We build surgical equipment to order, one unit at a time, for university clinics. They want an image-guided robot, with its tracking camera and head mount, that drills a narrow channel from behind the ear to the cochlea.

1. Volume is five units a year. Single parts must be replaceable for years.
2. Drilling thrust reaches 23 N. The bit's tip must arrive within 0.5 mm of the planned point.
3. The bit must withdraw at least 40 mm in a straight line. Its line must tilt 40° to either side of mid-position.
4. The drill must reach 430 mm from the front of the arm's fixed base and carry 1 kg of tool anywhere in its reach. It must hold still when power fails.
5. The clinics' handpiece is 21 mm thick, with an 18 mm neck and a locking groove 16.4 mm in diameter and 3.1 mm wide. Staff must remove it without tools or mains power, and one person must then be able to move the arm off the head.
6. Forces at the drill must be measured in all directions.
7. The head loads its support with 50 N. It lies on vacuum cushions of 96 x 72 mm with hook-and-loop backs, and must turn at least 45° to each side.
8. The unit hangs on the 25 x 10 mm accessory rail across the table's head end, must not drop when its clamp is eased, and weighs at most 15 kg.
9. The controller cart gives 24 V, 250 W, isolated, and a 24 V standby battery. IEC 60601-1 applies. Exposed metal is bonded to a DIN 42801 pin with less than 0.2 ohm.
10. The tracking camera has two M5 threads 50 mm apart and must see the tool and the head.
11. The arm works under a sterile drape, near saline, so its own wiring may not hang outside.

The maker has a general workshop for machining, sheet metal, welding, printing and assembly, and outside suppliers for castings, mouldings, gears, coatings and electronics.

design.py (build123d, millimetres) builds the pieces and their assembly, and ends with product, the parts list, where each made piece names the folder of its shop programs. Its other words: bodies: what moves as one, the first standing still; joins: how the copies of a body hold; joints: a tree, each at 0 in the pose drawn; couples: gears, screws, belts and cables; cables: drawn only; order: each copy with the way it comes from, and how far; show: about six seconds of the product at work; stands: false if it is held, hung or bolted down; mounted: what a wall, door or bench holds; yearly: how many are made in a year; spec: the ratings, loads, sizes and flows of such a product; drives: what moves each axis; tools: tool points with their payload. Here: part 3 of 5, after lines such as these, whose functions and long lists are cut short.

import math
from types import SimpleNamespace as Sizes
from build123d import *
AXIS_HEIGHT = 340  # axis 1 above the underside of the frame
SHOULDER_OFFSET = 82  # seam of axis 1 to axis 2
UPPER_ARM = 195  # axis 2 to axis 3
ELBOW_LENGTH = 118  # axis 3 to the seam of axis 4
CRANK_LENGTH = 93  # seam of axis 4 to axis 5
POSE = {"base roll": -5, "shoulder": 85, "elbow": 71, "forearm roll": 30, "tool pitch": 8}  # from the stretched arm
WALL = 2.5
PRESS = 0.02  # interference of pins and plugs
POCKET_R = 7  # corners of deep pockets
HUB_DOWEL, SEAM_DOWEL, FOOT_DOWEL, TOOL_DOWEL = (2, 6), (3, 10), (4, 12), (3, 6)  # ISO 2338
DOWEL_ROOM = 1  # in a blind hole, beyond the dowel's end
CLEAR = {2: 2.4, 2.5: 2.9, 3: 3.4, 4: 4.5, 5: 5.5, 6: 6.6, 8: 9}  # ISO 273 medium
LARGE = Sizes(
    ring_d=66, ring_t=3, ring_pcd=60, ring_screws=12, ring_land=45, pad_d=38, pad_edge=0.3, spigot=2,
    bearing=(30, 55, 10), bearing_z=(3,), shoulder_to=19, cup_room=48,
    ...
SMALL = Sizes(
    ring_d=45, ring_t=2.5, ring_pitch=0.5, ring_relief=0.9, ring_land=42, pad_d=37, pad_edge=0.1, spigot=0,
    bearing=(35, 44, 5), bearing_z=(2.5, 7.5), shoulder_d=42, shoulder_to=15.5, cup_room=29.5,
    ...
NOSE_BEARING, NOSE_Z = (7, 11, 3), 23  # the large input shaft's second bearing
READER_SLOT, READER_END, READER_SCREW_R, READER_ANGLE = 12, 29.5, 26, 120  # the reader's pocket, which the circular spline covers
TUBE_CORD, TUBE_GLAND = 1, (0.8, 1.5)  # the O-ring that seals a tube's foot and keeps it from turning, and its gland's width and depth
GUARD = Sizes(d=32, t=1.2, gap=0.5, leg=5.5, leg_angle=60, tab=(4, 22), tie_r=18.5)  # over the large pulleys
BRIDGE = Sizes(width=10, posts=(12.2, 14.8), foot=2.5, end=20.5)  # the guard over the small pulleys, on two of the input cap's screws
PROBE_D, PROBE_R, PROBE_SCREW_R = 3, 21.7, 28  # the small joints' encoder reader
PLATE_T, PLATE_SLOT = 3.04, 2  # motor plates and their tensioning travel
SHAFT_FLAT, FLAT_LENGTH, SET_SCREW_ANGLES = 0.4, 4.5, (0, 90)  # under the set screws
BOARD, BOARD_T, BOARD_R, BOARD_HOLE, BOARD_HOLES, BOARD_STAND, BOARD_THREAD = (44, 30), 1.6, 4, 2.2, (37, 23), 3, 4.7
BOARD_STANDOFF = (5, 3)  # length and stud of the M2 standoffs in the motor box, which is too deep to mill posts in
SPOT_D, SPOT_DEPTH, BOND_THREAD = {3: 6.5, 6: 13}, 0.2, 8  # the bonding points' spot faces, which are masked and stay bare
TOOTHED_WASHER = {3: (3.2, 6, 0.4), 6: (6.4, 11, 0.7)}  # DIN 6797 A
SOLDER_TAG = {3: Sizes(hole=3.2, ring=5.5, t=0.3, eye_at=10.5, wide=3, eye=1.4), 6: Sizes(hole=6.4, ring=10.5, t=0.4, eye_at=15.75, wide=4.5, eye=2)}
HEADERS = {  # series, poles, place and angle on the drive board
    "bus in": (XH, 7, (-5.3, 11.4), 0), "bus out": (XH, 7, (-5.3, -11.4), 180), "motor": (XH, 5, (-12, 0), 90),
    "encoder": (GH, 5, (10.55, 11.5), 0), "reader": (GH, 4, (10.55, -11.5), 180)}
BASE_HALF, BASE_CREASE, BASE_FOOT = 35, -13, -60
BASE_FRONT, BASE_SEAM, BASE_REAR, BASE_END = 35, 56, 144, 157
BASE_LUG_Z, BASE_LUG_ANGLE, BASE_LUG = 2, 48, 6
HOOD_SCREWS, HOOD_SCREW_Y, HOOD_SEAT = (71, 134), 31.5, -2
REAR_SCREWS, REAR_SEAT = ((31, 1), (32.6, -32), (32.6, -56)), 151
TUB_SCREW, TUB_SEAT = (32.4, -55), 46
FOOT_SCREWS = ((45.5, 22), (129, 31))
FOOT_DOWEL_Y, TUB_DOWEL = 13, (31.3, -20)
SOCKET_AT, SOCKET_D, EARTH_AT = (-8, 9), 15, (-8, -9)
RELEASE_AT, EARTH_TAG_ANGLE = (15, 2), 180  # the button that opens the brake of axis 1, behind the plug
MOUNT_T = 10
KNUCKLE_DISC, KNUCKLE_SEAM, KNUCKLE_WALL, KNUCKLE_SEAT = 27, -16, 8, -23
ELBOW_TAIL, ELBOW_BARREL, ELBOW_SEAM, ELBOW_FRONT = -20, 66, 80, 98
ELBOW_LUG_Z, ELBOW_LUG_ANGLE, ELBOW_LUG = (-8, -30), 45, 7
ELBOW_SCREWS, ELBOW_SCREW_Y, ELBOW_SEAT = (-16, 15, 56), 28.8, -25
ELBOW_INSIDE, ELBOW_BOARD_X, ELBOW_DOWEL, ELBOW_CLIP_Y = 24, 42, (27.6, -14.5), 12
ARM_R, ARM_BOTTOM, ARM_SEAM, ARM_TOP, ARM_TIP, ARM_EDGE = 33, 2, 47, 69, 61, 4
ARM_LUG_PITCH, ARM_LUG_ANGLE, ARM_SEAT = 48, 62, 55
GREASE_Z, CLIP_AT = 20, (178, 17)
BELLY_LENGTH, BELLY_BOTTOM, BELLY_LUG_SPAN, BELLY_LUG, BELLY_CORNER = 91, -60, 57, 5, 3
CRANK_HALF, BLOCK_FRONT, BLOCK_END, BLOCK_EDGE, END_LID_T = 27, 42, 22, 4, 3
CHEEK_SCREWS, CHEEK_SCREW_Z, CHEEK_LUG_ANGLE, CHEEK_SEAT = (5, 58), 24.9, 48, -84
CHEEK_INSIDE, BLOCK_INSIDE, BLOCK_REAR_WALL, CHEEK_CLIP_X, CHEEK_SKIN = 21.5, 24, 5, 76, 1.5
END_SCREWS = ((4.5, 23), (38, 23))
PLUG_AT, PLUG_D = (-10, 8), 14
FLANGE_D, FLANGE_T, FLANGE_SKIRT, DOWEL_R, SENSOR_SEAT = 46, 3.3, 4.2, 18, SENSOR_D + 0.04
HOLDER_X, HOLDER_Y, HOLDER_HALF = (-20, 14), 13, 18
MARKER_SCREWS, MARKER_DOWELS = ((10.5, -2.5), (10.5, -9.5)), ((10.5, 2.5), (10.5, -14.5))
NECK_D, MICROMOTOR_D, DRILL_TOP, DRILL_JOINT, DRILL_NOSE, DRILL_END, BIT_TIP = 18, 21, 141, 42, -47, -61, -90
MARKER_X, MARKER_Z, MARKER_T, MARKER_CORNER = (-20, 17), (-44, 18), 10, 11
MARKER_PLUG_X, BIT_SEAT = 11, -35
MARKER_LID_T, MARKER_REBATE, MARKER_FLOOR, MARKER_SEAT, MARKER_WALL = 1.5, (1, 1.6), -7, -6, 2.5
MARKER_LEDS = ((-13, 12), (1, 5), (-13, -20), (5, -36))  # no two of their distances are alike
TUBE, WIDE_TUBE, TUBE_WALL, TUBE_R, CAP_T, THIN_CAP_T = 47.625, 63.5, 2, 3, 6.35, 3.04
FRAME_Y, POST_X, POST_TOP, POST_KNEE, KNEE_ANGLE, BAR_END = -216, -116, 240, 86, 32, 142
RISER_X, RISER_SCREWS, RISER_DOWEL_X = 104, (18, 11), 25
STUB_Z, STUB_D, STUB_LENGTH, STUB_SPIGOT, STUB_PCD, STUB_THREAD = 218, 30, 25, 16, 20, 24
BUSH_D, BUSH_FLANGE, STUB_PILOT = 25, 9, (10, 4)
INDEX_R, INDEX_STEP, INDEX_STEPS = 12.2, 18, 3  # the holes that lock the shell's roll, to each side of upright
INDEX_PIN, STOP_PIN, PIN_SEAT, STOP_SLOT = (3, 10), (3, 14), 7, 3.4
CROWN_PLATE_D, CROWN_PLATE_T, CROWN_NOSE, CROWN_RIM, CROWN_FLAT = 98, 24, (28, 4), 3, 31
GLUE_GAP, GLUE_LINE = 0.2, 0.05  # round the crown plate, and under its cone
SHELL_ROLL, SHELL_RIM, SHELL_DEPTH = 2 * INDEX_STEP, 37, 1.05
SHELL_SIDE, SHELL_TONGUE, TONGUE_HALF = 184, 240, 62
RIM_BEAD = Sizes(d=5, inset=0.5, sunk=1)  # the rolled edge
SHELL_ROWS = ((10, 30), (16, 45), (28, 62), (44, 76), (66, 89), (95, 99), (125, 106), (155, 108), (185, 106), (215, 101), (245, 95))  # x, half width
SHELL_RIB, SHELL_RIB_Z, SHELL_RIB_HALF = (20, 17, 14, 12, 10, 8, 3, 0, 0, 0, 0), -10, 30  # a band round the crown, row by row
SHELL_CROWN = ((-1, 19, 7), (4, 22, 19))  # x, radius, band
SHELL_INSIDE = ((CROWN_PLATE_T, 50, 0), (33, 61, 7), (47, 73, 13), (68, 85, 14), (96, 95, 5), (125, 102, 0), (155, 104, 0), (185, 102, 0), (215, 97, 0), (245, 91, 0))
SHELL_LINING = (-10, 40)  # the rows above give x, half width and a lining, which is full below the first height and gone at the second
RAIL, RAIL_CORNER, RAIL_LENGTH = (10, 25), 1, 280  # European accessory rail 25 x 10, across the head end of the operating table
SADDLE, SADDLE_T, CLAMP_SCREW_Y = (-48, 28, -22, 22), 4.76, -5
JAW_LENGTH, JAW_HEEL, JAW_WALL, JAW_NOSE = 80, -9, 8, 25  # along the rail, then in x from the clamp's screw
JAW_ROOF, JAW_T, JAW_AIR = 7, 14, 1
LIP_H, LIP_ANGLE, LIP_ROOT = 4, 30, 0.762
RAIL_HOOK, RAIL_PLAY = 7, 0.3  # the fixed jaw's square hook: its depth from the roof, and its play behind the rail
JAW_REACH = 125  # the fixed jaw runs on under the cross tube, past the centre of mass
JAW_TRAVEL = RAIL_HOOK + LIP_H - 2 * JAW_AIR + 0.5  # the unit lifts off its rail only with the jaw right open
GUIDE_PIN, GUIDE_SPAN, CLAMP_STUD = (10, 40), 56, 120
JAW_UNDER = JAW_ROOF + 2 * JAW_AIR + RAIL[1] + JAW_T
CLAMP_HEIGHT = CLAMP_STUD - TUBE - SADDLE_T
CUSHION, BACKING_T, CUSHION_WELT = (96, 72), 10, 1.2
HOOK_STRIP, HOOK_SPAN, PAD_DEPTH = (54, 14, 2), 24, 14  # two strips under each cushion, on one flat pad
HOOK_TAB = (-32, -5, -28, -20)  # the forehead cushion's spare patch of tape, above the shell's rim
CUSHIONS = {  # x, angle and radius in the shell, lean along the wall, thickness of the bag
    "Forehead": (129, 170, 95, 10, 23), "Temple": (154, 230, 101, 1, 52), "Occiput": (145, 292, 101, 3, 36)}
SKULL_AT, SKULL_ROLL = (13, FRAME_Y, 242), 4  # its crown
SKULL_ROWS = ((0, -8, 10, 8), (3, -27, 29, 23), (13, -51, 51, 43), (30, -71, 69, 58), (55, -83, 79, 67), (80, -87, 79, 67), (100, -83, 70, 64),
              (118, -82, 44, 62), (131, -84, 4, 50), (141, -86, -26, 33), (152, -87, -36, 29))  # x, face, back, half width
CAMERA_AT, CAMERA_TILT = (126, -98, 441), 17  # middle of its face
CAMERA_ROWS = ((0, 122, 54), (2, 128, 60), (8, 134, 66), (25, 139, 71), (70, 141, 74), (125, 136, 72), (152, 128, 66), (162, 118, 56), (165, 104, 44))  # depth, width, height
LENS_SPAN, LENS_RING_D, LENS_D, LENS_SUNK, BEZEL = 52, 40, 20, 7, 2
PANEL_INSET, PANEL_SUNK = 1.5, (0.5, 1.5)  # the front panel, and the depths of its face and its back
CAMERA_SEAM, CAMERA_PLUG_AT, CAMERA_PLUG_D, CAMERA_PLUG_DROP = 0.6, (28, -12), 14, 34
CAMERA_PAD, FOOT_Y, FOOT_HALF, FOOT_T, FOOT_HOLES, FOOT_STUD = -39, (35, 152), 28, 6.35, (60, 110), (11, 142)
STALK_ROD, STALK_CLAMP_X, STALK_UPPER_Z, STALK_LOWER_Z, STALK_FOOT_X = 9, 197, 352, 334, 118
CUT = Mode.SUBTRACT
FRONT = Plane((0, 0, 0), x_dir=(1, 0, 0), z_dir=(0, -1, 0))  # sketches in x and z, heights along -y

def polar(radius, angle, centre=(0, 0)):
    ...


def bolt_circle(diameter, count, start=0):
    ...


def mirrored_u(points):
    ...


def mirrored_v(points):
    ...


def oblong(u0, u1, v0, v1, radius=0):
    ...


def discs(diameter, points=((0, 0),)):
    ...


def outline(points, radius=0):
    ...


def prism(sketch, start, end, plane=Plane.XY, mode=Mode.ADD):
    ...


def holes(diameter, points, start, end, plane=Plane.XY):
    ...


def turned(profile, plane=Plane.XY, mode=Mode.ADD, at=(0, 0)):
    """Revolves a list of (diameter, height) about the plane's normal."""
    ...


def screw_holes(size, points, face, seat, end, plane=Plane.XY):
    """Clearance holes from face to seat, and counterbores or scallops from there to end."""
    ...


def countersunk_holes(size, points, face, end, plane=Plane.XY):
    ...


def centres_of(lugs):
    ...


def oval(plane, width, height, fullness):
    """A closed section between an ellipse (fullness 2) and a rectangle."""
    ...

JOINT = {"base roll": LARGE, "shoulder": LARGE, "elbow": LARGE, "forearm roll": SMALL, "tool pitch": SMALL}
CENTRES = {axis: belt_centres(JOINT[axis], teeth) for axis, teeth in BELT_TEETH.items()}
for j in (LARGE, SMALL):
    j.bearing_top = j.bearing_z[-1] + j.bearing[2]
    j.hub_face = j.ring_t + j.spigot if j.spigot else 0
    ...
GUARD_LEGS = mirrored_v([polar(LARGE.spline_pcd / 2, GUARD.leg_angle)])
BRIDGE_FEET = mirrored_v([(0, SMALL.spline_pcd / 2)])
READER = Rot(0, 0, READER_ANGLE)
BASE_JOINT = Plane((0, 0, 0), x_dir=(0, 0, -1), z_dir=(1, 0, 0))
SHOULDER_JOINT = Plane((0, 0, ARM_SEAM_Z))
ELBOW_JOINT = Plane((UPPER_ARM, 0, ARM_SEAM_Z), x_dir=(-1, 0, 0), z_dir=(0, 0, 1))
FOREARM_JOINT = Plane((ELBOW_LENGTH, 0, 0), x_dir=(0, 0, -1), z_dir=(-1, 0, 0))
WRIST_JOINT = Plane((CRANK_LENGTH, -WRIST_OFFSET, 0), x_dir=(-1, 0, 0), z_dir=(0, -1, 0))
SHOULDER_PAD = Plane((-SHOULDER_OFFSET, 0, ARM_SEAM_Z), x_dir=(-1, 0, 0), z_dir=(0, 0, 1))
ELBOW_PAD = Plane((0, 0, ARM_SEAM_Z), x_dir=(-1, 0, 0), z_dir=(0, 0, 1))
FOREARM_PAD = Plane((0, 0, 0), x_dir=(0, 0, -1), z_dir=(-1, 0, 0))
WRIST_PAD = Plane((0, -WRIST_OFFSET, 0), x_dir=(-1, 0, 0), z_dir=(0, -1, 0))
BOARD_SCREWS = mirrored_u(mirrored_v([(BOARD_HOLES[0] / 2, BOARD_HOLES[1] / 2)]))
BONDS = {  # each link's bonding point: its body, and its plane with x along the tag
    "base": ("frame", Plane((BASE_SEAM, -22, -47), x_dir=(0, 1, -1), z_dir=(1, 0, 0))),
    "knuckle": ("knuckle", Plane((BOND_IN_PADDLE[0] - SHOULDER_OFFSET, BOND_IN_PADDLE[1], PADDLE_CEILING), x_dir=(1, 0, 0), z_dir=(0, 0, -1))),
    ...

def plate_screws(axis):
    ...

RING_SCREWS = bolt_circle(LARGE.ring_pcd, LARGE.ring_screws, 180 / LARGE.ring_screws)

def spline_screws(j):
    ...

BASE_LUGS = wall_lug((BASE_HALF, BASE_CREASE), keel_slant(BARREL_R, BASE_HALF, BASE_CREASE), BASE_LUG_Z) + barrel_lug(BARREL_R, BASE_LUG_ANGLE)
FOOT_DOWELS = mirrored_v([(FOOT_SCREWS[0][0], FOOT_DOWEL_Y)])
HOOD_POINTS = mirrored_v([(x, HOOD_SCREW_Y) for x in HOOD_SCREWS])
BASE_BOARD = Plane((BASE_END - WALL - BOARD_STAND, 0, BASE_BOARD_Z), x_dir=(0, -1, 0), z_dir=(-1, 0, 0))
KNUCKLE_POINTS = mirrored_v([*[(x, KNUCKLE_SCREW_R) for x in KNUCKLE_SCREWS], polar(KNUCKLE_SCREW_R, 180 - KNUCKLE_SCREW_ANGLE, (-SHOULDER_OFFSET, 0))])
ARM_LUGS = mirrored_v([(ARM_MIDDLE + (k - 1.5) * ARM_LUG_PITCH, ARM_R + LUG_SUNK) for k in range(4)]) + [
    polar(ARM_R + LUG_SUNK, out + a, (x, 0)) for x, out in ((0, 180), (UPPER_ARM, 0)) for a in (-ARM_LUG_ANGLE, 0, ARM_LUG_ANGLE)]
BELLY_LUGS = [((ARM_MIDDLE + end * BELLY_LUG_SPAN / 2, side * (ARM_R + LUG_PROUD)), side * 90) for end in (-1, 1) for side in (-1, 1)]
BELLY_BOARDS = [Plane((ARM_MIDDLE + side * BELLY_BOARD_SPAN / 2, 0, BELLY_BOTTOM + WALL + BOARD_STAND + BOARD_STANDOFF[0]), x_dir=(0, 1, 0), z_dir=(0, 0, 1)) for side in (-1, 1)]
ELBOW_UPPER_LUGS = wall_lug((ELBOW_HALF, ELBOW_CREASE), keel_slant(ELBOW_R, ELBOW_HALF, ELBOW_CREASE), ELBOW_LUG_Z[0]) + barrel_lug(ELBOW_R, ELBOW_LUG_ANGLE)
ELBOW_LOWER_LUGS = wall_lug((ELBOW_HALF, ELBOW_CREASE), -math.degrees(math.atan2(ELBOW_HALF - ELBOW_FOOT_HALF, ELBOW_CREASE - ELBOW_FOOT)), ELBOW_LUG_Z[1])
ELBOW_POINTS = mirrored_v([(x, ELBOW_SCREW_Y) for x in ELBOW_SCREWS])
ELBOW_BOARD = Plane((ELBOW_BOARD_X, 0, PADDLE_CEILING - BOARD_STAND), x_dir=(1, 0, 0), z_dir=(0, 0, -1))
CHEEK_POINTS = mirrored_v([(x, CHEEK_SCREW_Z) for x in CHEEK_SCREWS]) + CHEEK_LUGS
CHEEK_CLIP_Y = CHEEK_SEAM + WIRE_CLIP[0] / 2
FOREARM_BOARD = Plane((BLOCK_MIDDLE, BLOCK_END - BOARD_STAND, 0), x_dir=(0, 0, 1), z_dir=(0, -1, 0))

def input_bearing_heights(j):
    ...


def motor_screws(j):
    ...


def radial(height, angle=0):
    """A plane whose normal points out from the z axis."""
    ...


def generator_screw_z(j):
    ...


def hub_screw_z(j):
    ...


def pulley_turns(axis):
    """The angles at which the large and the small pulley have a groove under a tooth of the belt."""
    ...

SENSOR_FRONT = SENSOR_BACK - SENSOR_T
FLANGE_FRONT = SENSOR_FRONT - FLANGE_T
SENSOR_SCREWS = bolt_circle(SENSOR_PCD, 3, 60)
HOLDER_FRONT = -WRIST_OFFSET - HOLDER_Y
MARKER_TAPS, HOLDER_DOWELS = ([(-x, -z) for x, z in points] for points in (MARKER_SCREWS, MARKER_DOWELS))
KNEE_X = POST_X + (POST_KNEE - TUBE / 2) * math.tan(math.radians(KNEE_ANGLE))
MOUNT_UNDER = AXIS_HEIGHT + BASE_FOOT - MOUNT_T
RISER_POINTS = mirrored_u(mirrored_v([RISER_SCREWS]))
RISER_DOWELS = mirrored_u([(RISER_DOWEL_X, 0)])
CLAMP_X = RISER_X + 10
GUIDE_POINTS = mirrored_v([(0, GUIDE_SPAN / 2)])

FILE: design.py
def rail_jaw(back, wall, lip, reach, screw_hole, pin_hole):
    """The slant at its lip's root draws the rail against the fixed jaw's wall; in that jaw the lip goes on as a square hook. z = 0 is its back, and x runs toward the table."""
    lean, behind = math.radians(LIP_ANGLE), JAW_WALL + RAIL[0] + RAIL_PLAY
    root = JAW_WALL + RAIL[0] - RAIL_CORNER + (RAIL_CORNER - (JAW_AIR + RAIL_CORNER) * math.sin(lean)) / math.cos(lean)
    face = [(behind, back + lip), (behind, back + (behind - root) / math.tan(lean))] if wall else [(root + lip * math.tan(lean), back + lip)]
    heel = [(JAW_WALL, back), (JAW_WALL, back + wall)] if wall else []
    with BuildSketch() as section:
        Polygon((JAW_HEEL, 0), (JAW_NOSE, 0), (JAW_NOSE, back + lip), *face, (root, back), *heel, (JAW_HEEL, back + wall), align=None)
        fillet(section.vertices().sort_by_distance((root, back))[0], LIP_ROOT)
    with BuildPart() as jaw:
        prism(section.sketch, -JAW_LENGTH / 2, reach, FRONT)
        if wall:  # thinner beyond the pins
            prism(oblong(3 * JAW_HEEL, 0, -2 * reach, -JAW_LENGTH / 2, POCKET_R), 0, back + wall, mode=CUT)
        holes(screw_hole, [(0, 0)], 0, back + wall)
        holes(pin_hole, GUIDE_POINTS, 0, back + wall)
    return jaw.part


def make_fixed_jaw():
    return rail_jaw(JAW_ROOF, RAIL[1], RAIL_HOOK, JAW_REACH, CLEAR[8], GUIDE_PIN[0] + 0.1)


def make_clamp_jaw():
    return rail_jaw(JAW_T, 0, LIP_H, JAW_LENGTH / 2, 8, GUIDE_PIN[0] - PRESS)


def make_rail():
    with BuildPart() as rail:
        prism(oblong(0, RAIL[0], -RAIL[1], 0, RAIL_CORNER), -RAIL_LENGTH / 2, RAIL_LENGTH / 2, FRONT)
    return rail.part


def make_star_knob(d, height, hub, hub_height, stud):
    with BuildPart() as knob:
        with BuildSketch(Plane.XY.offset(hub_height)) as star:
            Circle(d / 2)
            with PolarLocations(d * 0.56, 7):
                Circle(d * 0.15, mode=CUT)
            fillet(star.vertices(), d * 0.06)
        extrude(amount=height - hub_height)
        turned([(0, hub_height), (0.8 * d, hub_height), (d + 1, hub_height + 4), (d + 1, height - 9), (0.6 * d, height), (0, height)], mode=Mode.INTERSECT)
        turned([(0, -stud), (6.5, -stud), (8, 0.75 - stud), (8, 0), (hub, 0), (hub, hub_height), (0, hub_height)])
    return knob.part

def make_mounting_plate():
    with BuildPart() as plate:
        with BuildSketch() as plan:
            add(oblong(BASE_FRONT, BASE_END, -BASE_HALF, BASE_HALF))
            add(oblong(STALK_FOOT_X - 14, STALK_FOOT_X + 14, 0, STALK_Y + 13))  # ear for the camera stalk
            fillet([v for v in plan.vertices() if v.Y > 0 and abs(v.X - STALK_FOOT_X) < 15], POCKET_R)
        extrude(amount=MOUNT_T)
        holes(CLEAR[4], mirrored_v(FOOT_SCREWS), 0, MOUNT_T)
        screw_holes(5, [(RISER_X + x, y) for x, y in RISER_POINTS], 0, MOUNT_T - 5.5, MOUNT_T)
        holes(6, [(STALK_FOOT_X, STALK_Y)], 0, MOUNT_T)
        holes(FOOT_DOWEL[0] - PRESS, FOOT_DOWELS + [(RISER_X + x, y) for x, y in RISER_DOWELS], 0, MOUNT_T)
    return plate.part


# ---------------------------------------------------------------- Head mount

STUB_POINTS = bolt_circle(STUB_PCD, 4, 45)
INDEX_POINT, STOP_POINT = mirrored_v([(0, INDEX_R)])


def make_stub_shaft():
    """z = 0 is the post's wall."""
    spigot, end, pilot, tip = STUB_SPIGOT - 0.1, 0.5 - TUBE, STUB_PILOT[0] - 0.04, STUB_LENGTH + STUB_PILOT[1]
    with BuildPart() as stub:
        turned([(0, end), (spigot - 1, end), (spigot, end + 0.5), (spigot, BUSH_FLANGE), (STUB_D, BUSH_FLANGE), (STUB_D, STUB_LENGTH), (pilot, STUB_LENGTH), (pilot, tip - 0.5), (pilot - 1, tip), (0, tip)])
        holes(8, [(0, 0)], end, end + STUB_THREAD)
        holes(4, STUB_POINTS, STUB_LENGTH - 10, STUB_LENGTH)
        holes(INDEX_PIN[0] - PRESS, [INDEX_POINT, STOP_POINT], BUSH_FLANGE, BUSH_FLANGE + PIN_SEAT + DOWEL_ROOM)
    return stub.part


def shell_section(x, radius, rib=0, lining=0):
    points, (full, gone) = [], SHELL_LINING
    for y, z in bolt_circle(2, 36, 95):
        band = rib * math.exp(-((radius * z - SHELL_RIB_Z * radius / 80) / min(SHELL_RIB_HALF, 0.7 * radius)) ** 4)
        band -= lining * math.cos(math.pi / 2 * min(max((radius * SHELL_DEPTH * z - full) / (gone - full), 0), 1)) ** 2
        points.append((x, (radius + band) * y, (radius * SHELL_DEPTH + band) * z))
    return Wire([Edge.make_spline(points, periodic=True)])


def crown_cone(gap=0):
    """The crown plate's outside, with the flat that keys it under the shell's rim; its seat is wider by gap."""
    (nose, neck), rim = CROWN_NOSE, CROWN_PLATE_T - CROWN_RIM
    rise = gap * (rim - neck) / ((CROWN_PLATE_D - nose) / 2) - GLUE_LINE * bool(gap)
    with BuildPart() as cone:
        turned([(0, 0), (nose + 2 * gap, 0), (nose + 2 * gap, neck + rise), (CROWN_PLATE_D + 2 * gap, rim + rise), (CROWN_PLATE_D + 2 * gap, CROWN_PLATE_T + gap), (0, CROWN_PLATE_T + gap)])
        split(bisect_by=FRONT.offset(-CROWN_FLAT - gap), keep=Keep.TOP)
    return cone.part


def cushion_plane(name):
    """The seam of a cushion in the shell's coordinates; it faces the stub shaft's axis."""
    x, angle, radius, lean, _ = CUSHIONS[name]
    (y, z), (along, out) = polar(1, angle), polar(1, lean)
    return Plane((x, radius * y, radius * z), x_dir=(along, out * y, out * z), z_dir=(out, -along * y, -along * z)).offset(BACKING_T + HOOK_STRIP[2])


def hook_pad(ramp):
    along, across = HOOK_STRIP[0] / 2 + 2, (HOOK_SPAN + HOOK_STRIP[1]) / 2 + 2
    return oblong(-along - ramp, along, -across, across)


def make_head_shell():
    """x runs from the crown to the neck, z toward the opening."""
    reach = 150
    outside = [shell_section(*row) for row in SHELL_CROWN] + [shell_section(x, r, rib) for (x, r), rib in zip(SHELL_ROWS, SHELL_RIB)]
    inside = [shell_section(x, r, lining=lining) for x, r, lining in SHELL_INSIDE]
    with BuildSketch() as plan:
        with BuildLine():
            Polyline((SHELL_SIDE, -TONGUE_HALF), (SHELL_SIDE, -reach), (0, -reach), (0, reach), (SHELL_SIDE, reach), (SHELL_SIDE, TONGUE_HALF))
            ThreePointArc((SHELL_SIDE, TONGUE_HALF), (SHELL_TONGUE, 0), (SHELL_SIDE, -TONGUE_HALF))
        make_face()
    with BuildPart() as room:
        add(Solid.make_loft(inside))
        for name in CUSHIONS:  # flat pads for the hook tape, ramped into the wall
            for depth in (0, PAD_DEPTH):
                with BuildSketch(cushion_plane(name).offset(-BACKING_T - HOOK_STRIP[2] - depth)):
                    add(hook_pad(1.2 * depth))
            loft(ruled=True, mode=CUT)
    with BuildPart() as shell:
        add(Solid.make_loft(outside))
        prism(plan.sketch, -reach, SHELL_RIM, mode=Mode.INTERSECT)
        add(room.part, mode=CUT)
        add(Plane.YZ.location * crown_cone(GLUE_GAP), mode=CUT)
        rim = Wire(shell.faces().filter_by(Plane.XY).sort_by(Axis.Z)[-1].edges().sort_by(SortBy.LENGTH)[-2:])
        stations = [rim @ (k / 24) + Vector(0, 0, RIM_BEAD.inset).cross(rim % (k / 24)) - Vector(0, 0, RIM_BEAD.sunk) for k in range(25)]
        path = Edge.make_spline(stations).trim(0.002, 0.998)
        sweep(Plane(path @ 0, x_dir=(0, 0, 1), z_dir=path % 0).location * discs(RIM_BEAD.d), path)
    return shell.part


def make_crown_plate():
    """Bonded into the shell with epoxy, and flush with its inside: it takes the head's moment into the stub shaft, which a printed crown is too soft for"""
    with BuildPart() as plate:
        add(crown_cone())
        holes(STUB_PILOT[0], [(0, 0)], 0, STUB_PILOT[1] + DOWEL_ROOM)
        countersunk_holes(4, STUB_POINTS, CROWN_PLATE_T, 0)
    return plate.part


def pillow(length, width, thickness, height):
    rises = (-0.98, -0.8, -0.45, 0, 0.45, 0.8, 0.98)
    return Solid.make_loft([oval(Plane.XY.offset(height + r * thickness / 2), length * math.sqrt(1 - r * r), width * math.sqrt(1 - r * r), 2.3).outer_wire() for r in rises])


def make_cushion(thickness):
    """The bead bag; z = 0 is its seam on the backing."""
    with BuildPart() as bag:
        add(pillow(*CUSHION, 2 * thickness - 12, 6))
        split(bisect_by=Plane.XY, keep=Keep.TOP)
    return bag.part


def backing_pillow(drop=0):
    return pillow(CUSHION[0] - 8, CUSHION[1] - 8, 4.2 * BACKING_T, 2 - drop)


def make_cushion_backing():
    with BuildPart() as backing:
        add(backing_pillow())
        prism(oblong(-CUSHION[0], CUSHION[0], -CUSHION[1], CUSHION[1]), -BACKING_T, 0, mode=Mode.INTERSECT)
        extrude(oval(Plane.XY, *CUSHION, 2.3), CUSHION_WELT, dir=(0, 0, -1))  # the welded seam
    return backing.part


def make_hook_strip():
    length, width, t = HOOK_STRIP
    with BuildPart() as strip:
        prism(oblong(-length / 2, length / 2, -width / 2, width / 2), -BACKING_T - t, -BACKING_T)
    return strip.part


def make_hook_tab():
    t = HOOK_STRIP[2]
    with BuildPart() as tab:
        add(backing_pillow(t))
        prism(oblong(*HOOK_TAB), -BACKING_T - t, -CUSHION_WELT, mode=Mode.INTERSECT)
        add(make_cushion_backing(), mode=CUT)
    return tab.part


def make_skull(tunnel):
    """x runs from the crown to the teeth, and the face looks toward -y."""
    sections = [oval(Plane((x, (face + back) / 2, 0), x_dir=(0, 1, 0), z_dir=(1, 0, 0)), back - face, 2 * half, 2.3) for x, face, back, half in SKULL_ROWS]
    with BuildPart() as skull:
        add(Solid.make_loft([s.outer_wire() for s in sections]))
        x, face, back, half = SKULL_ROWS[4]
        cut = [oval(Plane((x - 0.5, (face + back) / 2, 0), x_dir=(0, 1, 0), z_dir=(1, 0, 0)), back - face + grow, 2 * half + grow, 2.3).outer_wire() for grow in (4, -2)]
        extrude(Face(cut[0], cut[1:]), 0.5, dir=(-1, 0, 0), mode=CUT)  # seam of the skull's cap
        for side in (1, -1):
            orbit = [oval(Plane((98, -out, side * across), x_dir=(1, 0, 0), z_dir=(0, -1, 0)), size, 1.15 * size, 2.6) for out, across, size in ((44, 24, 9), (56, 27, 27), (72, 30, 35), (95, 31, 38))]
            add(Solid.make_loft([s.outer_wire() for s in orbit]), mode=CUT)
            prism(outline([(92, side * 34), (103, side * 20), (105, side * 23), (95, side * 35)]), 30, 60, FRONT, CUT)  # orbital fissure
            with BuildSketch() as nostril:
                with BuildLine():
                    Spline((101, side * 0.7), (112, side * 8), (128, side * 14), (137, side * 11), (138, side * 0.7))
                    Line((138, side * 0.7), (101, side * 0.7))
                make_face()
            prism(nostril.sketch, 55, 100, FRONT, CUT)
            turned([(0, 50), (14, 52), (24, 60), (28, 80), (0, 80)], Plane((0, 0, 0), x_dir=(1, 0, 0), z_dir=(0, 0, side)), CUT, (113, -side * 24))  # under the cheekbone
        for k in range(14):
            y, z = polar(1, 180 + (k - 6.5) * 17)
            turned([(0, 146), (7, 146), (7.8, 156), (5, 162), (0, 162)], Plane.YZ, at=(-52 + 31 * y, 24 * z))
        holes(4, [(0, 0)], BIT_TIP - 2, DRILL_NOSE, tunnel)
        holes(18, [(0, 0)], DRILL_END - 2, DRILL_NOSE + 20, tunnel)
    return skull.part


# ---------------------------------------------------------------- Camera: y runs from its face to its back

LENSES = mirrored_u([(LENS_SPAN / 2, 0)])
CAMERA_SCREWS, CAMERA_SCREW_SEAT = mirrored_u([(50, 20), (46, 140)]), 24
LAMPS = ((52, -3), (57, -3))


def camera_hull(inset=0):
    return Solid.make_loft([oval(FRONT.offset(-depth), width - 2 * inset, height - 2 * inset, 3.6).outer_wire() for depth, width, height in CAMERA_ROWS])


def panel_outline(depth, gap):
    _, width, height = CAMERA_ROWS[0]
    return oval(FRONT.offset(-depth), width - 2 * (PANEL_INSET + gap), height - 2 * (PANEL_INSET + gap), 3.6)


def make_camera_case():
    with BuildPart() as seam:  # between the upper and the lower shell
        prism(oblong(-100, 100, CAMERA_ROWS[2][0], CAMERA_ROWS[-2][0]), -CAMERA_SEAM / 2, CAMERA_SEAM / 2)
        add(camera_hull(CAMERA_SEAM), mode=CUT)
    with BuildPart() as case:
        add(camera_hull())
        add(seam.part, mode=CUT)
        extrude(panel_outline(0, 0), PANEL_SUNK[1], dir=(0, 1, 0), mode=CUT)
        holes(LENS_RING_D, LENSES, -8, 0, FRONT)
        holes(3, LAMPS, -3, 0, FRONT)
        holes(5, CAMERA_SCREWS, CAMERA_SCREW_SEAT, 45)
        holes(2.5, CAMERA_SCREWS, CAMERA_SCREW_SEAT - 4, CAMERA_SCREW_SEAT)
        prism(oblong(1 - FOOT_HALF, FOOT_HALF - 1, FOOT_Y[0] + 2, FOOT_HOLES[1] + 12, 5), CAMERA_PAD, -20)
        holes(5, [(0, y) for y in FOOT_HOLES], CAMERA_PAD, CAMERA_PAD + 9)
        turned([(0, 60), (14, 60), (14, 70.5), (11, 72), (0, 72.3)], Plane.YZ, at=(60, 0))  # button
    return case.part


def make_camera_panel():
    face, back = PANEL_SUNK
    with BuildPart() as panel:
        extrude(panel_outline(face, CAMERA_SEAM), back - face, dir=(0, 1, 0))
        holes(LENS_RING_D, LENSES, -back, 0, FRONT)
        holes(3, LAMPS, -back, 0, FRONT)
    return panel.part


def make_camera_plug():
    """An angled plug; z = 0 is the middle of its socket, and y = 0 the camera's back."""
    d = CAMERA_PLUG_D
    with BuildPart() as plug:
        turned([(0, d / 2), (d - 3, d / 2), (d, d / 2 - 2), (d, -18), (d - 4, -21), (d - 6, -CAMERA_PLUG_DROP), (0, -CAMERA_PLUG_DROP)], at=(0, d / 2 + 1))
        prism(discs(d - 4), -d / 2, 0, FRONT)
    return plug.part


def make_lens_ring():
    """The ring of emitters, round a barrel that tapers in to the lens."""
    with BuildPart() as ring:
        turned([(0, -8), (LENS_RING_D, -8), (LENS_RING_D, -4), (LENS_D + 6, -4), (LENS_D + 5.5, -1.5), (LENS_D + 4, -1.5), (LENS_D, 1.5 - LENS_SUNK), (LENS_D, -LENS_SUNK), (0, -LENS_SUNK)])
        for point in bolt_circle(LENS_RING_D - 9, 16):  # emitters
            turned([(0, -4), (3.6, -4), (3.2, -2.8), (0, -2.2)], at=point)
    return ring.part


def make_lens_bezel():
    d = LENS_RING_D
    with BuildPart() as bezel:
        turned([(d - 2 * BEZEL, -4), (d, -4), (d, 0), (d - 1, 0), (d - 2 * BEZEL, -BEZEL)])
    return bezel.part


def make_disc(d, start, end):
    with BuildPart() as disc:
        prism(discs(d), start, end)
    return disc.part


def make_camera_foot():
    with BuildPart() as foot:
        prism(oblong(-FOOT_HALF, FOOT_HALF, *FOOT_Y, 3), -FOOT_T, 0)
        holes(CLEAR[5], [(0, y) for y in FOOT_HOLES], -FOOT_T, 0)
        holes(6, [FOOT_STUD], -FOOT_T, 0)
    return foot.part


CAMERA = Location(CAMERA_AT, (CAMERA_TILT, 0, 0))
STALK_TOP = CAMERA * Pos(*FOOT_STUD, CAMERA_PAD - FOOT_T)
STALK_BALL = (STALK_TOP * Pos(0, 0, -11)).position
STALK_Y = round(STALK_BALL.Y)


def bent_rod(points):
    with BuildLine() as path:
        FilletPolyline(*points, radius=STALK_ROD)
    sweep(Plane(points[0], z_dir=path.line % 0).location * discs(STALK_ROD), path.line)


def make_stalk_upper_arm():
    """Its sizes are in the frame's coordinates, like those of the lower arm and the lock."""
    ball, knee = Vector(STALK_BALL.X, STALK_Y, STALK_BALL.Z), Vector(STALK_BALL.X + 11, STALK_Y, STALK_UPPER_Z)
    with BuildPart() as arm:
        bent_rod([ball, knee, (STALK_CLAMP_X - 4, STALK_Y, STALK_UPPER_Z)])
        turned([(0, -4), (17, -4), (17, 14), (11, 36), (0, 36)], Plane(ball, z_dir=knee - ball))
        turned([(0, FOOT_T), (6, FOOT_T), (6, 0), (12, 0), (12, -3), (8, -3), (8, -11), (0, -11)], Plane(STALK_TOP))
    return arm.part


def make_stalk_lower_arm():
    foot = AXIS_HEIGHT + BASE_FOOT
    with BuildPart() as arm:
        bent_rod([(STALK_FOOT_X, STALK_Y, foot + 10), (STALK_FOOT_X, STALK_Y, STALK_LOWER_Z), (STALK_CLAMP_X - 4, STALK_Y, STALK_LOWER_Z)])
        turned([(0, foot - 9), (6, foot - 9), (6, foot), (17, foot), (17, foot + 18), (11, foot + 36), (0, foot + 36)], at=(STALK_FOOT_X, STALK_Y))
    return arm.part


def make_stalk_lock():
    low, high = STALK_LOWER_Z, STALK_UPPER_Z
    with BuildPart() as lock:
        turned([(0, low - 19), (8, low - 19), (10, low - 9), (16, low - 7), (16, high + 4.5), (7, high + 4.5), (7, high + 6), (12, high + 7), (12, high + 11), (8, high + 13), (0, high + 13)], at=(STALK_CLAMP_X, STALK_Y))
        holes(STALK_ROD, [(STALK_Y, low), (STALK_Y, high)], STALK_CLAMP_X - 12, STALK_CLAMP_X - 4, Plane.YZ)
    return lock.part


# ---------------------------------------------------------------- Where everything goes, in the order of assembly

FRAME = Pos(0, 0, CLAMP_HEIGHT)
BASE = FRAME * Pos(0, 0, AXIS_HEIGHT)
KNUCKLE = BASE * Rot(POSE["base roll"], 0, 0)
ARM = KNUCKLE * Pos(-SHOULDER_OFFSET, 0, 0) * Rot(0, 0, 180 + POSE["shoulder"])
ELBOW = ARM * Pos(UPPER_ARM, 0, 0) * Rot(0, 0, POSE["elbow"])
FOREARM = ELBOW * Pos(ELBOW_LENGTH, 0, 0) * Rot(POSE["forearm roll"], 0, 0)
DRILL = FOREARM * Pos(CRANK_LENGTH, 0, 0) * Rot(0, POSE["tool pitch"], 0)
SHELL = FRAME * Pos(POST_X + TUBE / 2 + STUB_LENGTH, FRAME_Y, STUB_Z) * Rot(SHELL_ROLL, 0, 0)
SKULL = FRAME * Pos(*SKULL_AT) * Rot(SKULL_ROLL, 0, 0)
FLIP = Rot(180, 0, 0)
UP, DOWN = (0, 0, 1), (0, 0, -1)
LINK = {"frame": BASE, "knuckle": KNUCKLE, "upper arm": ARM, "elbow link": ELBOW, "forearm": FOREARM, "wrist": DRILL, "tool": DRILL}
RELEASE_SWITCH = BASE * Plane.YZ.location * Pos(*RELEASE_AT, BASE_END)
EARTH_SPOT = BASE * Plane.YZ.location * Pos(*EARTH_AT, BASE_END - WALL + SPOT_DEPTH) * Rot(0, 0, EARTH_TAG_ANGLE) * FLIP

AXES = {  # the body that houses the drive, the body that it turns, and the joint's place in each
    "base roll": Sizes(house="frame", turns="knuckle", seat=BASE * BASE_JOINT.location, pad=KNUCKLE * BASE_JOINT.location, on_standoffs=12),
    "shoulder": Sizes(house="upper arm", turns="knuckle", seat=ARM * SHOULDER_JOINT.location, pad=KNUCKLE * SHOULDER_PAD.location, on_standoffs=0),
    "elbow": Sizes(house="upper arm", turns="elbow link", seat=ARM * ELBOW_JOINT.location, pad=ELBOW * ELBOW_PAD.location, on_standoffs=0),
    "forearm roll": Sizes(house="elbow link", turns="forearm", seat=ELBOW * FOREARM_JOINT.location, pad=FOREARM * FOREARM_PAD.location, on_standoffs=10),
    "tool pitch": Sizes(house="forearm", turns="wrist", seat=FOREARM * WRIST_JOINT.location, pad=DRILL * WRIST_PAD.location, on_standoffs=0)}
for axis, a in AXES.items():
    j = JOINT[axis]
    a.size = "Large" if j is LARGE else "Small"
    a.motor = a.seat * (Pos(CENTRES[axis], 0, j.belt_z + j.motor_reach) * FLIP if a.on_standoffs else Pos(CENTRES[axis], 0, j.belt_z - j.motor_reach))

PLACES, BODIES, JOINS = {}, {"frame": []}, []


def place(piece, body, *places):
    """Adds copies of a piece to a body, and gives their names."""
    known = PLACES.setdefault(piece, [])
    names = [f"{piece}-{len(known) + k + 1}" for k in range(len(places))]
    known.extend(places)
    BODIES.setdefault(body, []).extend(names)
    return names


def point(frame, *xyz):
    return [round(v, 3) for v in (frame * Pos(*xyz)).position]


def direction(frame, way):
    return [round(v, 6) for v in (frame * Pos(*way)).position - frame.position]


def put(copies, frame=None, way=UP, travel=40):
    return {"put": copies, "from": direction(frame, way), "travel": travel} if frame else {"put": copies}


def group(name, steps, frame, way, travel):
    return [{"group": name, "steps": steps}, put(["@" + name], frame, way, travel)]


def screws(piece, body, frame, points, seat, way=1, travel=40):
    """Screws whose heads bear at height seat in the frame, and point up (1) or down (-1)."""
    return put(place(piece, body, *[frame * Pos(u, v, seat) * Rot(0 if way > 0 else 180, 0, 0) for u, v in points]), frame, (0, 0, way), travel)


def join(how, first, *others):
    JOINS.extend([first[0], copy, how] for other in others for copy in other)


def dowels(size, body, holder, frame, points, middle, way=1):
    """Dowels with their middles at a height in the frame, pressed into the holder from above (1) or below (-1)."""
    pins = place(f"Dowel pin {size[0]}x{size[1]}", body, *[frame * Pos(u, v, middle - size[1] / 2) for u, v in points])
    join("press", holder, pins)
    return put(pins, frame, (0, 0, way), size[1] + 5)


def set_screw(j, body, frame, height, angle, tip, length):
    piece = f"Set screw M{j.set_screw}x{length}"
    return put(place(piece, body, frame * radial(height, angle).location * Pos(0, 0, tip + length)), frame, (*polar(1, angle), 0), 20)


def ball_bearing(piece, outer_body, inner_body, where):
    return place(piece + " outer ring", outer_body, where), place(piece + " inner ring", inner_body, where)


def output_bearing(axis, z):
    """Both rings, and a seal in each face."""
    j, a = JOINT[axis], AXES[axis]
    piece, where = "Crossed roller bearing" if j is LARGE else "Thin-section bearing", a.seat * Pos(0, 0, z)
    outer, inner = ball_bearing(piece, a.house, a.turns, where)
    return outer + inner + place(piece + " seal", a.house, where, where * Pos(0, 0, j.bearing[2]) * FLIP)


def output_bearing_steps(axis):
    """Hub, sealed output bearing and bearing ring go into the housing from the seam."""
    j, a = JOINT[axis], AXES[axis]
    hub = place(a.size + " output hub", a.turns, a.pad)
    code = place(a.size + " encoder ring", a.turns, a.pad)
    join("glue", hub, code)
    steps = group(axis + " hub", [put(hub), dowels(HUB_DOWEL, a.turns, hub, a.pad, [(j.dowel_r, 0)], j.hub_face + j.nip, -1), put(code, a.seat, UP, 15),
                                  *[put(output_bearing(axis, z), a.seat, DOWN, 25) for z in reversed(j.bearing_z)]], a.seat, DOWN, 30)
    steps.append(put(place(a.size + " bearing ring", a.house, a.seat), a.seat, DOWN, 20))
    if j is SMALL:
        return group(axis + " bearing", [put(place("Small bearing housing", a.house, a.seat)), *steps], a.seat, DOWN, 25)
    return [*steps, screws("Countersunk screw M2x8", a.house, a.seat, RING_SCREWS, 0.05, -1, 20)]


def reducer_steps(axis):
    """With the next link in place, all of this goes in from the input side."""
    j, a = JOINT[axis], AXES[axis]
    large, shaft_body = j is LARGE, axis + " input"
    a.reader = a.seat * READER if large else a.seat
    steps = [screws("Screw M3x16" if large else "Screw M2.5x6", a.turns, a.pad, bolt_circle(j.hub_pcd, 6, 30), j.hub_seat, 1, 70),
             put(place(a.size + " encoder reader", a.house, a.reader), a.seat, UP, 60),
             screws("Screw M2x8" if large else "Screw M2x6", a.house, a.reader, [(READER_SCREW_R if large else PROBE_SCREW_R, 0)], j.shoulder_to + 4 if large else j.cap_top + 2, 1, 50)]
    if large:
        steps.append(put(place("Friction shim", a.turns, a.pad), a.seat, UP, 60))
    a.cup = place(a.size + " flexspline", a.turns, a.pad)
    clamp = place(a.size + " cup clamp", a.turns, a.pad)
    steps += [put(a.cup, a.seat, UP, 60), put(clamp, a.seat, UP, 60),
              screws("Screw M3x12" if large else "Screw M2x8", a.turns, a.pad, bolt_circle(j.boss_pcd, 6), j.boss_top + j.clamp_t, 1, 60)]
    if large:
        outer, inner = ball_bearing("Nose bearing", a.turns, shaft_body, a.seat * Pos(0, 0, NOSE_Z))
        steps.append(put(outer + inner, a.seat, UP, 50))
    steps.append(put(place(a.size + " circular spline", a.house, a.seat), a.seat, UP, 40))

    turned_to = a.seat * Rot(0, 0, pulley_turns(axis)[0])
    shaft = place(a.size + " input shaft", shaft_body, turned_to)
    a.generator = place(a.size + " wave generator", shaft_body, turned_to)
    on_flats = lambda z: [set_screw(j, shaft_body, turned_to, z, angle, j.shaft_d / 2 - SHAFT_FLAT, 5 if large else 3) for angle in SET_SCREW_ANGLES]
    cartridge = [put(shaft), put(a.generator, a.seat, DOWN, 30), *on_flats(generator_screw_z(j))]
    bearings = [sum(ball_bearing(a.size + " input bearing", a.house, shaft_body, a.seat * Pos(0, 0, z)), []) for z in input_bearing_heights(j)]
    cap = place(a.size + " input cap", a.house, a.seat)
    cartridge += [put(bearings[0], a.seat, UP, 25), put(cap, a.seat, UP, 25), *[put(b, a.seat, UP, 20) for b in bearings[1:]]]
    a.wheel = place(a.size + " joint pulley", shaft_body, turned_to * Pos(0, 0, j.belt_z))
    cartridge += [put(a.wheel, a.seat, UP, 20), *on_flats(j.belt_z)]
    cap_screws = [(u, v) for u, v in spline_screws(j) if large or abs(u) > 1]  # the small guard brings the other two
    steps += [*group(axis + " input", cartridge, a.seat, UP, 50), screws("Screw M3x16" if large else "Screw M2.5x14", a.house, a.seat, cap_screws, j.cap_top, 1, 40)]
    if large:
        seal = place("Wire seal", a.house, a.reader * Pos(j.spline_pcd / 2, 0))
        join("press", cap, seal)
        steps.append(put(seal, a.seat, UP, 15))
    return steps


def tube_ring(axis):
    """Lies in the link's pad before the hub covers it."""
    a = AXES[axis]
    a.o_ring = place(a.size + " tube O-ring", a.turns, a.pad * Pos(0, 0, JOINT[axis].hub_face - TUBE_GLAND[1] + TUBE_CORD / 2))
    return put(a.o_ring, a.pad, UP, 10)


def bus_steps(axis):
    """The guide tube slides in onto its shoulder, and the guard's bush keeps it there: with the guard off, it draws out by hand. A tie keeps the bus off pulley and belt."""
    j, a = JOINT[axis], AXES[axis]
    tube = place(("Base" if axis == "base roll" else a.size) + " guide tube", a.turns, a.pad)
    guard, bush = place("Cable guard" if j is LARGE else "Small cable guard", a.house, a.seat), place(a.size + " end bush", a.house, a.seat)
    join("press", a.o_ring, tube)
    join("press", guard, bush)
    steps = [put(tube, a.seat, UP, 80), *group(axis + " guard", [put(guard), put(bush, a.seat, DOWN, 20)], a.seat, UP, 20)]
    if j is SMALL:
        return [*steps, screws("Screw M2.5x16", a.house, a.seat, BRIDGE_FEET, j.cap_top + BRIDGE.foot)]
    tie = place("Cable tie", a.house, a.seat * Pos(0, -GUARD.tie_r))
    join("tie", guard, tie)
    steps[-1] = {"put": steps[-1]["put"], "path": [direction(a.seat, (0, 0, 9)), direction(a.seat, (-50, 0, 0))]}  # sideways, under the base's motor
    return [*steps, screws("Screw M2x20", a.house, a.seat, GUARD_LEGS, j.guard_top), {"put": tie, "in_place": "tied"}]


def bond_steps(spot):
    body = BONDS[spot][0]
    where, (washer, tag) = LINK[body] * BONDS[spot][1].offset(-SPOT_DEPTH).location, (TOOTHED_WASHER[3][2], SOLDER_TAG[3].t)
    return [put(place("Toothed washer M3", body, where), where, UP, 20), put(place("Solder tag M3", body, where * Pos(0, 0, washer)), where, UP, 20),
            screws("Screw M3x6", body, where, [(0, 0)], washer + tag, 1, 20)]


def wire_clip(body, wall, where, way):
    clip = place("Wire clip", body, where)
    join("glue", wall, clip)
    return put(clip, where, way, 15)


def motor_steps(axis):
    """The motor slides in its slots to let the belt over the flanges, then back to tension it."""
    j, a = JOINT[axis], AXES[axis]
    large, rotor_body, steps = j is LARGE, axis + " rotor", []
    turned_to = a.motor * Rot(0, 0, pulley_turns(axis)[1] * (-1 if a.on_standoffs else 1))
    a.stator, a.rotor = place(a.size + " motor stator", a.house, a.motor), place(a.size + " motor rotor", rotor_body, turned_to)
    unit = a.stator + a.rotor + place(a.size + " motor brake", a.house, a.motor) + place(a.size + " motor encoder", a.house, a.motor)
    pinion = turned_to * Pos(0, 0, j.motor_reach)
    a.pinion = place(a.size + " motor pulley", rotor_body, pinion)
    drive = [put(unit), put(place(a.size + " motor plate", a.house, a.motor), a.motor, UP, 30),
             screws("Screw M3x6" if large else "Screw M2x6", a.house, a.motor, motor_screws(j), PLATE_T),
             put(a.pinion, a.motor, UP, 25), set_screw(j, rotor_body, pinion, hub_screw_z(j), 0, j.motor_shaft / 2 - SHAFT_FLAT, 5 if large else 3)]
    seat = (a.seat.inverse() * a.motor).position.Z + PLATE_T * (not a.on_standoffs)
    if a.on_standoffs:
        steps.append(screws(f"Standoff M{j.plate_screw}x{a.on_standoffs}", a.house, a.seat, plate_screws(axis), seat - PLATE_T - a.on_standoffs))
    a.belt = place(axis.capitalize() + " belt", a.house, a.seat * Pos(0, 0, j.belt_z))
    return steps + [*group(axis + " motor", drive, a.seat, UP, 110), screws("Screw M3x8" if large else "Screw M2.5x8", a.house, a.seat, plate_screws(axis), seat, 1, 80),
                    {"put": a.belt, "in_place": "threaded"}, *bus_steps(axis)]


BOARDS = {"base roll": BASE * BASE_BOARD.location, "shoulder": ARM * BELLY_BOARDS[0].location, "elbow": ARM * BELLY_BOARDS[1].location,
          "forearm roll": ELBOW * ELBOW_BOARD.location, "tool pitch": FOREARM * FOREARM_BOARD.location}


def header_place(axis, use):
    _, _, at, angle = HEADERS[use]
    return BOARDS[axis] * Pos(*at, BOARD_T) * Rot(0, 0, angle)


def board_steps(axis):
    body, where = AXES[axis].house, BOARDS[axis]
    board, headers, plugs = place("Drive board", body, where), [], []
    for use, (series, poles, _, _) in HEADERS.items():
        headers += place(f"Header {series.name} {poles}", body, header_place(axis, use))
        plugs += place(f"Lead plug {series.name} {poles}", body, header_place(axis, use))
        join("press", headers[-1:], plugs[-1:])  # latched plugs that come out by hand
    join("solder", board, headers)
    return [*group(axis + " board", [put(board), put(headers, where, UP, 10)], where, UP, 70), screws("Screw M2x5", body, where, BOARD_SCREWS, BOARD_T, 1, 70), put(plugs, where, UP, 15)]

def frame_steps():
    lean = math.radians(KNEE_ANGLE)
    at = lambda origin, x_dir, z_dir: FRAME * Plane(origin, x_dir=x_dir, z_dir=z_dir).location
    clamp = FRAME * Pos(CLAMP_X, FRAME_Y + CLAMP_SCREW_Y, 0)
    bar = place("Bar", "frame", at((BAR_END, FRAME_Y, TUBE / 2), UP, (-1, 0, 0)))
    knee = place("Knee", "frame", at((KNEE_X, FRAME_Y, TUBE / 2), (math.cos(lean), 0, math.sin(lean)), (-math.sin(lean), 0, math.cos(lean))))
    post = place("Post", "frame", FRAME * Pos(POST_X, FRAME_Y, POST_KNEE))
    cross = place("Cross tube", "frame", at((RISER_X, FRAME_Y + TUBE / 2, TUBE / 2), UP, (0, 1, 0)))
    riser = place("Riser", "frame", at((RISER_X, 0, TUBE / 2), (0, -1, 0), UP))
    caps = place("Tube cap", "frame", FRAME * Pos(POST_X, FRAME_Y, POST_TOP - THIN_CAP_T), at((BAR_END, FRAME_Y, TUBE / 2), UP, (1, 0, 0)))
    top = place("Riser cap", "frame", FRAME * Pos(RISER_X, 0, MOUNT_UNDER - CAP_T))
    saddle = place("Saddle", "frame", clamp * Pos(0, -CLAMP_SCREW_Y, TUBE))
    jaw = place("Fixed jaw", "frame", clamp * FLIP)
    join("weld", bar, knee, cross, caps[1:], saddle, jaw)  # TIG
    bush = place("Post bush", "frame", at((POST_X - TUBE / 2, FRAME_Y, STUB_Z), UP, (1, 0, 0)))
    join("weld", post, knee, caps[:1], bush)
    join("weld", riser, cross, top)
    join("weld", cross, jaw)
    mount, under = FRAME * Pos(0, 0, MOUNT_UNDER), clamp * Pos(0, 0, -JAW_UNDER)
    loose_jaw, plate = place("Clamp jaw", "frame", under), place("Mounting plate", "frame", mount)
    pinned = [put(plate), dowels(FOOT_DOWEL, "frame", plate, mount, FOOT_DOWELS, MOUNT_T), dowels(FOOT_DOWEL, "frame", plate, mount * Pos(RISER_X, 0), RISER_DOWELS, 0, -1)]
    return [put(bar), put(knee, FRAME, (-1, 0, 0)), put(post, FRAME), put(bush, FRAME, (1, 0, 0), 60), put(cross, FRAME, (0, 1, 0)), put(riser, FRAME), put(caps[:1], FRAME), put(caps[1:], FRAME, (1, 0, 0)),
            put(top, FRAME), put(saddle, FRAME), put(jaw, FRAME, DOWN),
            put(place("Table rail", "frame", clamp * Pos(JAW_WALL, 0, -JAW_ROOF - JAW_AIR)), FRAME, DOWN),
            *group("clamp jaw", [put(loose_jaw), dowels(GUIDE_PIN, "frame", loose_jaw, under, GUIDE_POINTS, GUIDE_PIN[1] / 2)], FRAME, DOWN, 40),
            put(place("Clamp knob", "frame", clamp * Pos(0, 0, TUBE + SADDLE_T)), FRAME, UP, CLAMP_STUD + 10),
            put(place("Lock nut M8", "frame", under * Pos(0, 0, -JAW_TRAVEL) * FLIP), FRAME, DOWN, 20),  # keeps the open jaw on its pins
            *group("mounting plate", pinned, FRAME, UP, 40),
            screws("Screw M5x12", "frame", mount * Pos(RISER_X, 0, 0), RISER_POINTS, MOUNT_T - 5.5)]


def head_mount_steps():
    stub, body = SHELL * Plane.YZ.offset(-STUB_LENGTH).location, "head mount"
    shaft, crown, knob = place("Stub shaft", body, stub), stub * Pos(0, 0, STUB_LENGTH), stub * Pos(0, 0, -TUBE - 2.5)
    shell, plate = place("Head shell", body, SHELL), place("Crown plate", body, crown)
    join("glue", shell, plate)
    helmet = [put(shaft), *[dowels(pin, body, shaft, stub, [at], BUSH_FLANGE + PIN_SEAT - pin[1] / 2, -1) for pin, at in ((INDEX_PIN, INDEX_POINT), (STOP_PIN, STOP_POINT))],
              *group("crown", [put(shell), put(plate, stub, UP, 30)], stub, UP, 20), screws("Countersunk screw M4x30", body, crown, STUB_POINTS, CROWN_PLATE_T - 0.05)]
    steps = [*group("head shell", helmet, stub, UP, 60), put(place("Knob washer", "star knob", knob), stub, DOWN), put(place("Star knob", "star knob", knob * FLIP), stub, DOWN)]
    skull = place("Skull model", body, SKULL)
    for name in CUSHIONS:
        where = SHELL * cushion_plane(name).location
        bag, backing = place(name + " cushion", body, where), place(name + " cushion backing", body, where)
        strips = place(name + " hook strip", body, *[where * Pos(0, side * HOOK_SPAN / 2) for side in (-1, 1)])
        tab = place("Forehead hook tab", body, where) if name == "Forehead" else []
        steps.append(put(bag + backing + strips + tab, where, UP, 30))
        join("glue", shell, strips)  # self-adhesive hook and loop tape, which pulls apart
        join("glue", backing, strips, tab)
        join("rests", skull, bag)
    return steps + [put(skull, SHELL, UP, 200)]


def base_steps():
    rear, (washer, tag) = BASE * Plane.YZ.location, (TOOTHED_WASHER[6][2], SOLDER_TAG[6].t)
    switch = place("Brake release switch", "frame", RELEASE_SWITCH) + place("Brake release button", "release button", RELEASE_SWITCH)
    cover = [put(place("Rear cover", "frame", BASE)), *board_steps("base roll"),
             put(place("Socket", "frame", rear * Pos(*SOCKET_AT, BASE_END)), rear), put(place("Socket nut", "frame", rear * Pos(*SOCKET_AT, BASE_END)), rear, DOWN),
             put(switch, rear), put(place("Brake release nut", "frame", RELEASE_SWITCH * Pos(0, 0, -WALL) * FLIP), rear, DOWN),
             put(place("Earth pin", "frame", rear * Pos(*EARTH_AT, BASE_END)), rear),
             *[put(place(piece, "frame", EARTH_SPOT * Pos(0, 0, z)), rear, DOWN) for piece, z in (("Toothed washer M6", 0), ("Solder tag M6", washer), ("Thin nut M6", washer + tag))]]
    return [dowels(SEAM_DOWEL, "frame", ["Base head-1"], rear, mirrored_u([TUB_DOWEL]), BASE_SEAM),
            put(place("Base tub", "frame", BASE), rear, UP, 90), screws("Screw M3x16", "frame", rear, mirrored_u([TUB_SCREW]), TUB_SEAT, -1),
            put(place("Base hood", "frame", BASE), BASE, UP, 60), screws("Screw M2.5x16", "frame", BASE, HOOD_POINTS, HOOD_SEAT),
            screws("Screw M2.5x12", "frame", rear, centres_of(BASE_LUGS), BASE_SEAM + BASE_LUG),
            *group("rear cover", cover, rear, UP, 40), screws("Screw M2.5x12", "frame", rear, mirrored_u(REAR_SCREWS), REAR_SEAT)]


def forearm_steps():
    across, flange = FOREARM * FRONT.location, AXES["tool pitch"].pad
    sensor = [put(place("Sensor adapter", "wrist", flange)), put(place("Force sensor", "wrist", flange), flange, DOWN),
              screws("Countersunk screw M2.5x8", "wrist", flange, SENSOR_SCREWS, -0.05), tube_ring("tool pitch")]
    lid = [put(place("End lid", "forearm", FOREARM)), *board_steps("tool pitch")]
    plug = place("Blanking plug", "forearm", FOREARM * Plane.YZ.location * Pos(*PLUG_AT, BLOCK_FRONT))
    head, forearm = place("Elbow head", "elbow link", ELBOW), place("Forearm", "forearm", FOREARM)
    join("snap", forearm, plug)
    return [put(head), dowels(SEAM_DOWEL, "elbow link", head, ELBOW * Plane.YZ.location, mirrored_u([ELBOW_DOWEL]), ELBOW_SEAM, -1), *output_bearing_steps("forearm roll"),
            *group("crank", [put(forearm), tube_ring("forearm roll"), *bond_steps("forearm"), *output_bearing_steps("tool pitch"),
                             *group("sensor", sensor, flange, DOWN, 20), *reducer_steps("tool pitch")], FOREARM, (1, 0, 0), 30),
            *reducer_steps("forearm roll"), *motor_steps("forearm roll"), *motor_steps("tool pitch"),
            wire_clip("forearm", forearm, FOREARM * Pos(CHEEK_CLIP_X, CHEEK_CLIP_Y, -CHEEK_INSIDE), (0, -1, 0)),
            *group("end lid", lid, across, DOWN, 30), screws("Countersunk screw M2x8", "forearm", across, mirrored_v(END_SCREWS), 0.05 - BLOCK_END - END_LID_T, -1),
            put(place("Side cover", "forearm", FOREARM), across), screws("Screw M2.5x12", "forearm", across, CHEEK_POINTS, -CHEEK_SEAT), put(plug, FOREARM, (1, 0, 0), 15)]


def arm_steps():
    along, ends = ELBOW * Plane.YZ.location, ARM * Plane.YZ.location
    head, knuckle = place("Base head", "frame", BASE), place("Knuckle", "knuckle", KNUCKLE)
    shell, barrel_wall = place("Elbow upper shell", "elbow link", ELBOW), along * Pos(ELBOW_CLIP_Y, 0, ELBOW_BARREL + WALL)
    housing = [put(place("Upper arm", "upper arm", ARM)), *output_bearing_steps("shoulder"), *output_bearing_steps("elbow"), *bond_steps("shoulder"), *bond_steps("elbow")]
    paddle = [put(knuckle), tube_ring("base roll"), tube_ring("shoulder"), *bond_steps("knuckle")]
    steps = [put(head), *bond_steps("base"), *output_bearing_steps("base roll"), *group("knuckle", paddle, BASE, (-1, 0, 0), 30), *reducer_steps("base roll"), *motor_steps("base roll"), *base_steps(),
             *group("upper arm", housing, ARM, UP, 30), *reducer_steps("shoulder"),
             *group("elbow shell", [put(shell), tube_ring("elbow"), *bond_steps("elbow link"), wire_clip("elbow link", shell, barrel_wall, UP), *board_steps("forearm roll")], ARM, DOWN, 40),
             *reducer_steps("elbow"), *motor_steps("shoulder"), *motor_steps("elbow")]
    standoffs = [screws("Standoff M2x5", "upper arm", BOARDS[axis], BOARD_SCREWS, -BOARD_STANDOFF[0], 1, 70) for axis in ("shoulder", "elbow")]
    box = [put(place("Motor box", "upper arm", ARM)), *standoffs, *board_steps("shoulder"), *board_steps("elbow")]
    return steps + [
        *group("motor box", box, ARM, DOWN, 70), screws("Screw M2.5x10", "upper arm", ARM, centres_of(BELLY_LUGS), ARM_BOTTOM - BELLY_LUG, -1, 70),
        put(place("Upper arm lid", "upper arm", ARM), ARM), screws("Screw M2.5x12", "upper arm", ARM, ARM_LUGS, ARM_SEAT),
        screws("Screw M3x6", "upper arm", ends, [(0, GREASE_Z)], -ARM_R, -1, 10), screws("Screw M3x6", "upper arm", ends, [(0, GREASE_Z)], UPPER_ARM + ARM_R, 1, 10),
        put(place("Knuckle lid", "knuckle", KNUCKLE), KNUCKLE, DOWN), screws("Screw M2.5x12", "knuckle", KNUCKLE, KNUCKLE_POINTS, KNUCKLE_SEAT, -1),
        *group("forearm", forearm_steps(), ELBOW, (1, 0, 0), 90), screws("Screw M2.5x12", "elbow link", along, centres_of(ELBOW_UPPER_LUGS), ELBOW_SEAM - ELBOW_LUG, -1, 14),
        put(place("Elbow lower shell", "elbow link", ELBOW), ELBOW, DOWN, 50), screws("Screw M2.5x12", "elbow link", ELBOW, ELBOW_POINTS, ELBOW_SEAT, -1),
        screws("Screw M2.5x12", "elbow link", along, centres_of(ELBOW_LOWER_LUGS), ELBOW_SEAM - ELBOW_LUG, -1, 14)]


MARKER = DRILL * Plane((0, HOLDER_Y, 0), x_dir=(1, 0, 0), z_dir=(0, -1, 0)).location
MARKER_PLUG = MARKER * Plane((MARKER_PLUG_X, MARKER_Z[1], MARKER_SEAT), z_dir=(0, 1, 0)).location
CLIP = ARM * Pos(*CLIP_AT, ARM_TOP)
CAMERA_PLUG = FRAME * CAMERA * Pos(CAMERA_PLUG_AT[0], CAMERA_ROWS[-1][0], CAMERA_PLUG_AT[1])


def tool_steps():
    flange = AXES["tool pitch"].pad
    plate = place("Tool flange", "wrist", flange)
    steps = [put(place("Coupling nut", "nut", flange), flange, DOWN, 20),
             *group("tool flange", [put(plate), dowels(TOOL_DOWEL, "wrist", plate, flange, [(DOWEL_R, 0)], SENSOR_FRONT - TOOL_DOWEL[1] / 2, -1)], flange, DOWN, 20),
             screws("Countersunk screw M3x8", "wrist", flange, SENSOR_SCREWS, FLANGE_FRONT + 0.05, -1, 15)]
    holder, marker, plug = place("Drill holder", "tool", flange), place("Marker", "tool", MARKER), place("Marker plug", "tool", MARKER_PLUG)
    diodes = place("Infrared diode", "tool", *[MARKER * Pos(x, y, MARKER_FLOOR + 1) * FLIP for x, y in MARKER_LEDS])
    lid = place("Marker lid", "tool", MARKER * Pos(0, 0, -MARKER_REBATE[1]))
    join("glue", marker, diodes, plug, lid)
    tool = [put(holder), dowels(TOOL_DOWEL, "tool", holder, flange, HOLDER_DOWELS, HOLDER_FRONT, -1),
            *group("marker", [put(marker), put(diodes, MARKER, UP, 15), put(plug, MARKER_PLUG, UP, 15), put(lid, MARKER)], MARKER, DOWN, 20),
            screws("Screw M3x10", "tool", MARKER, MARKER_SCREWS, MARKER_SEAT, -1)]
    clip = place("Cable clip", "upper arm", CLIP)
    join("glue", ["Upper arm lid-1"], clip)
    return steps + group("tool", tool, flange, DOWN, 15) + [put(clip, ARM)]
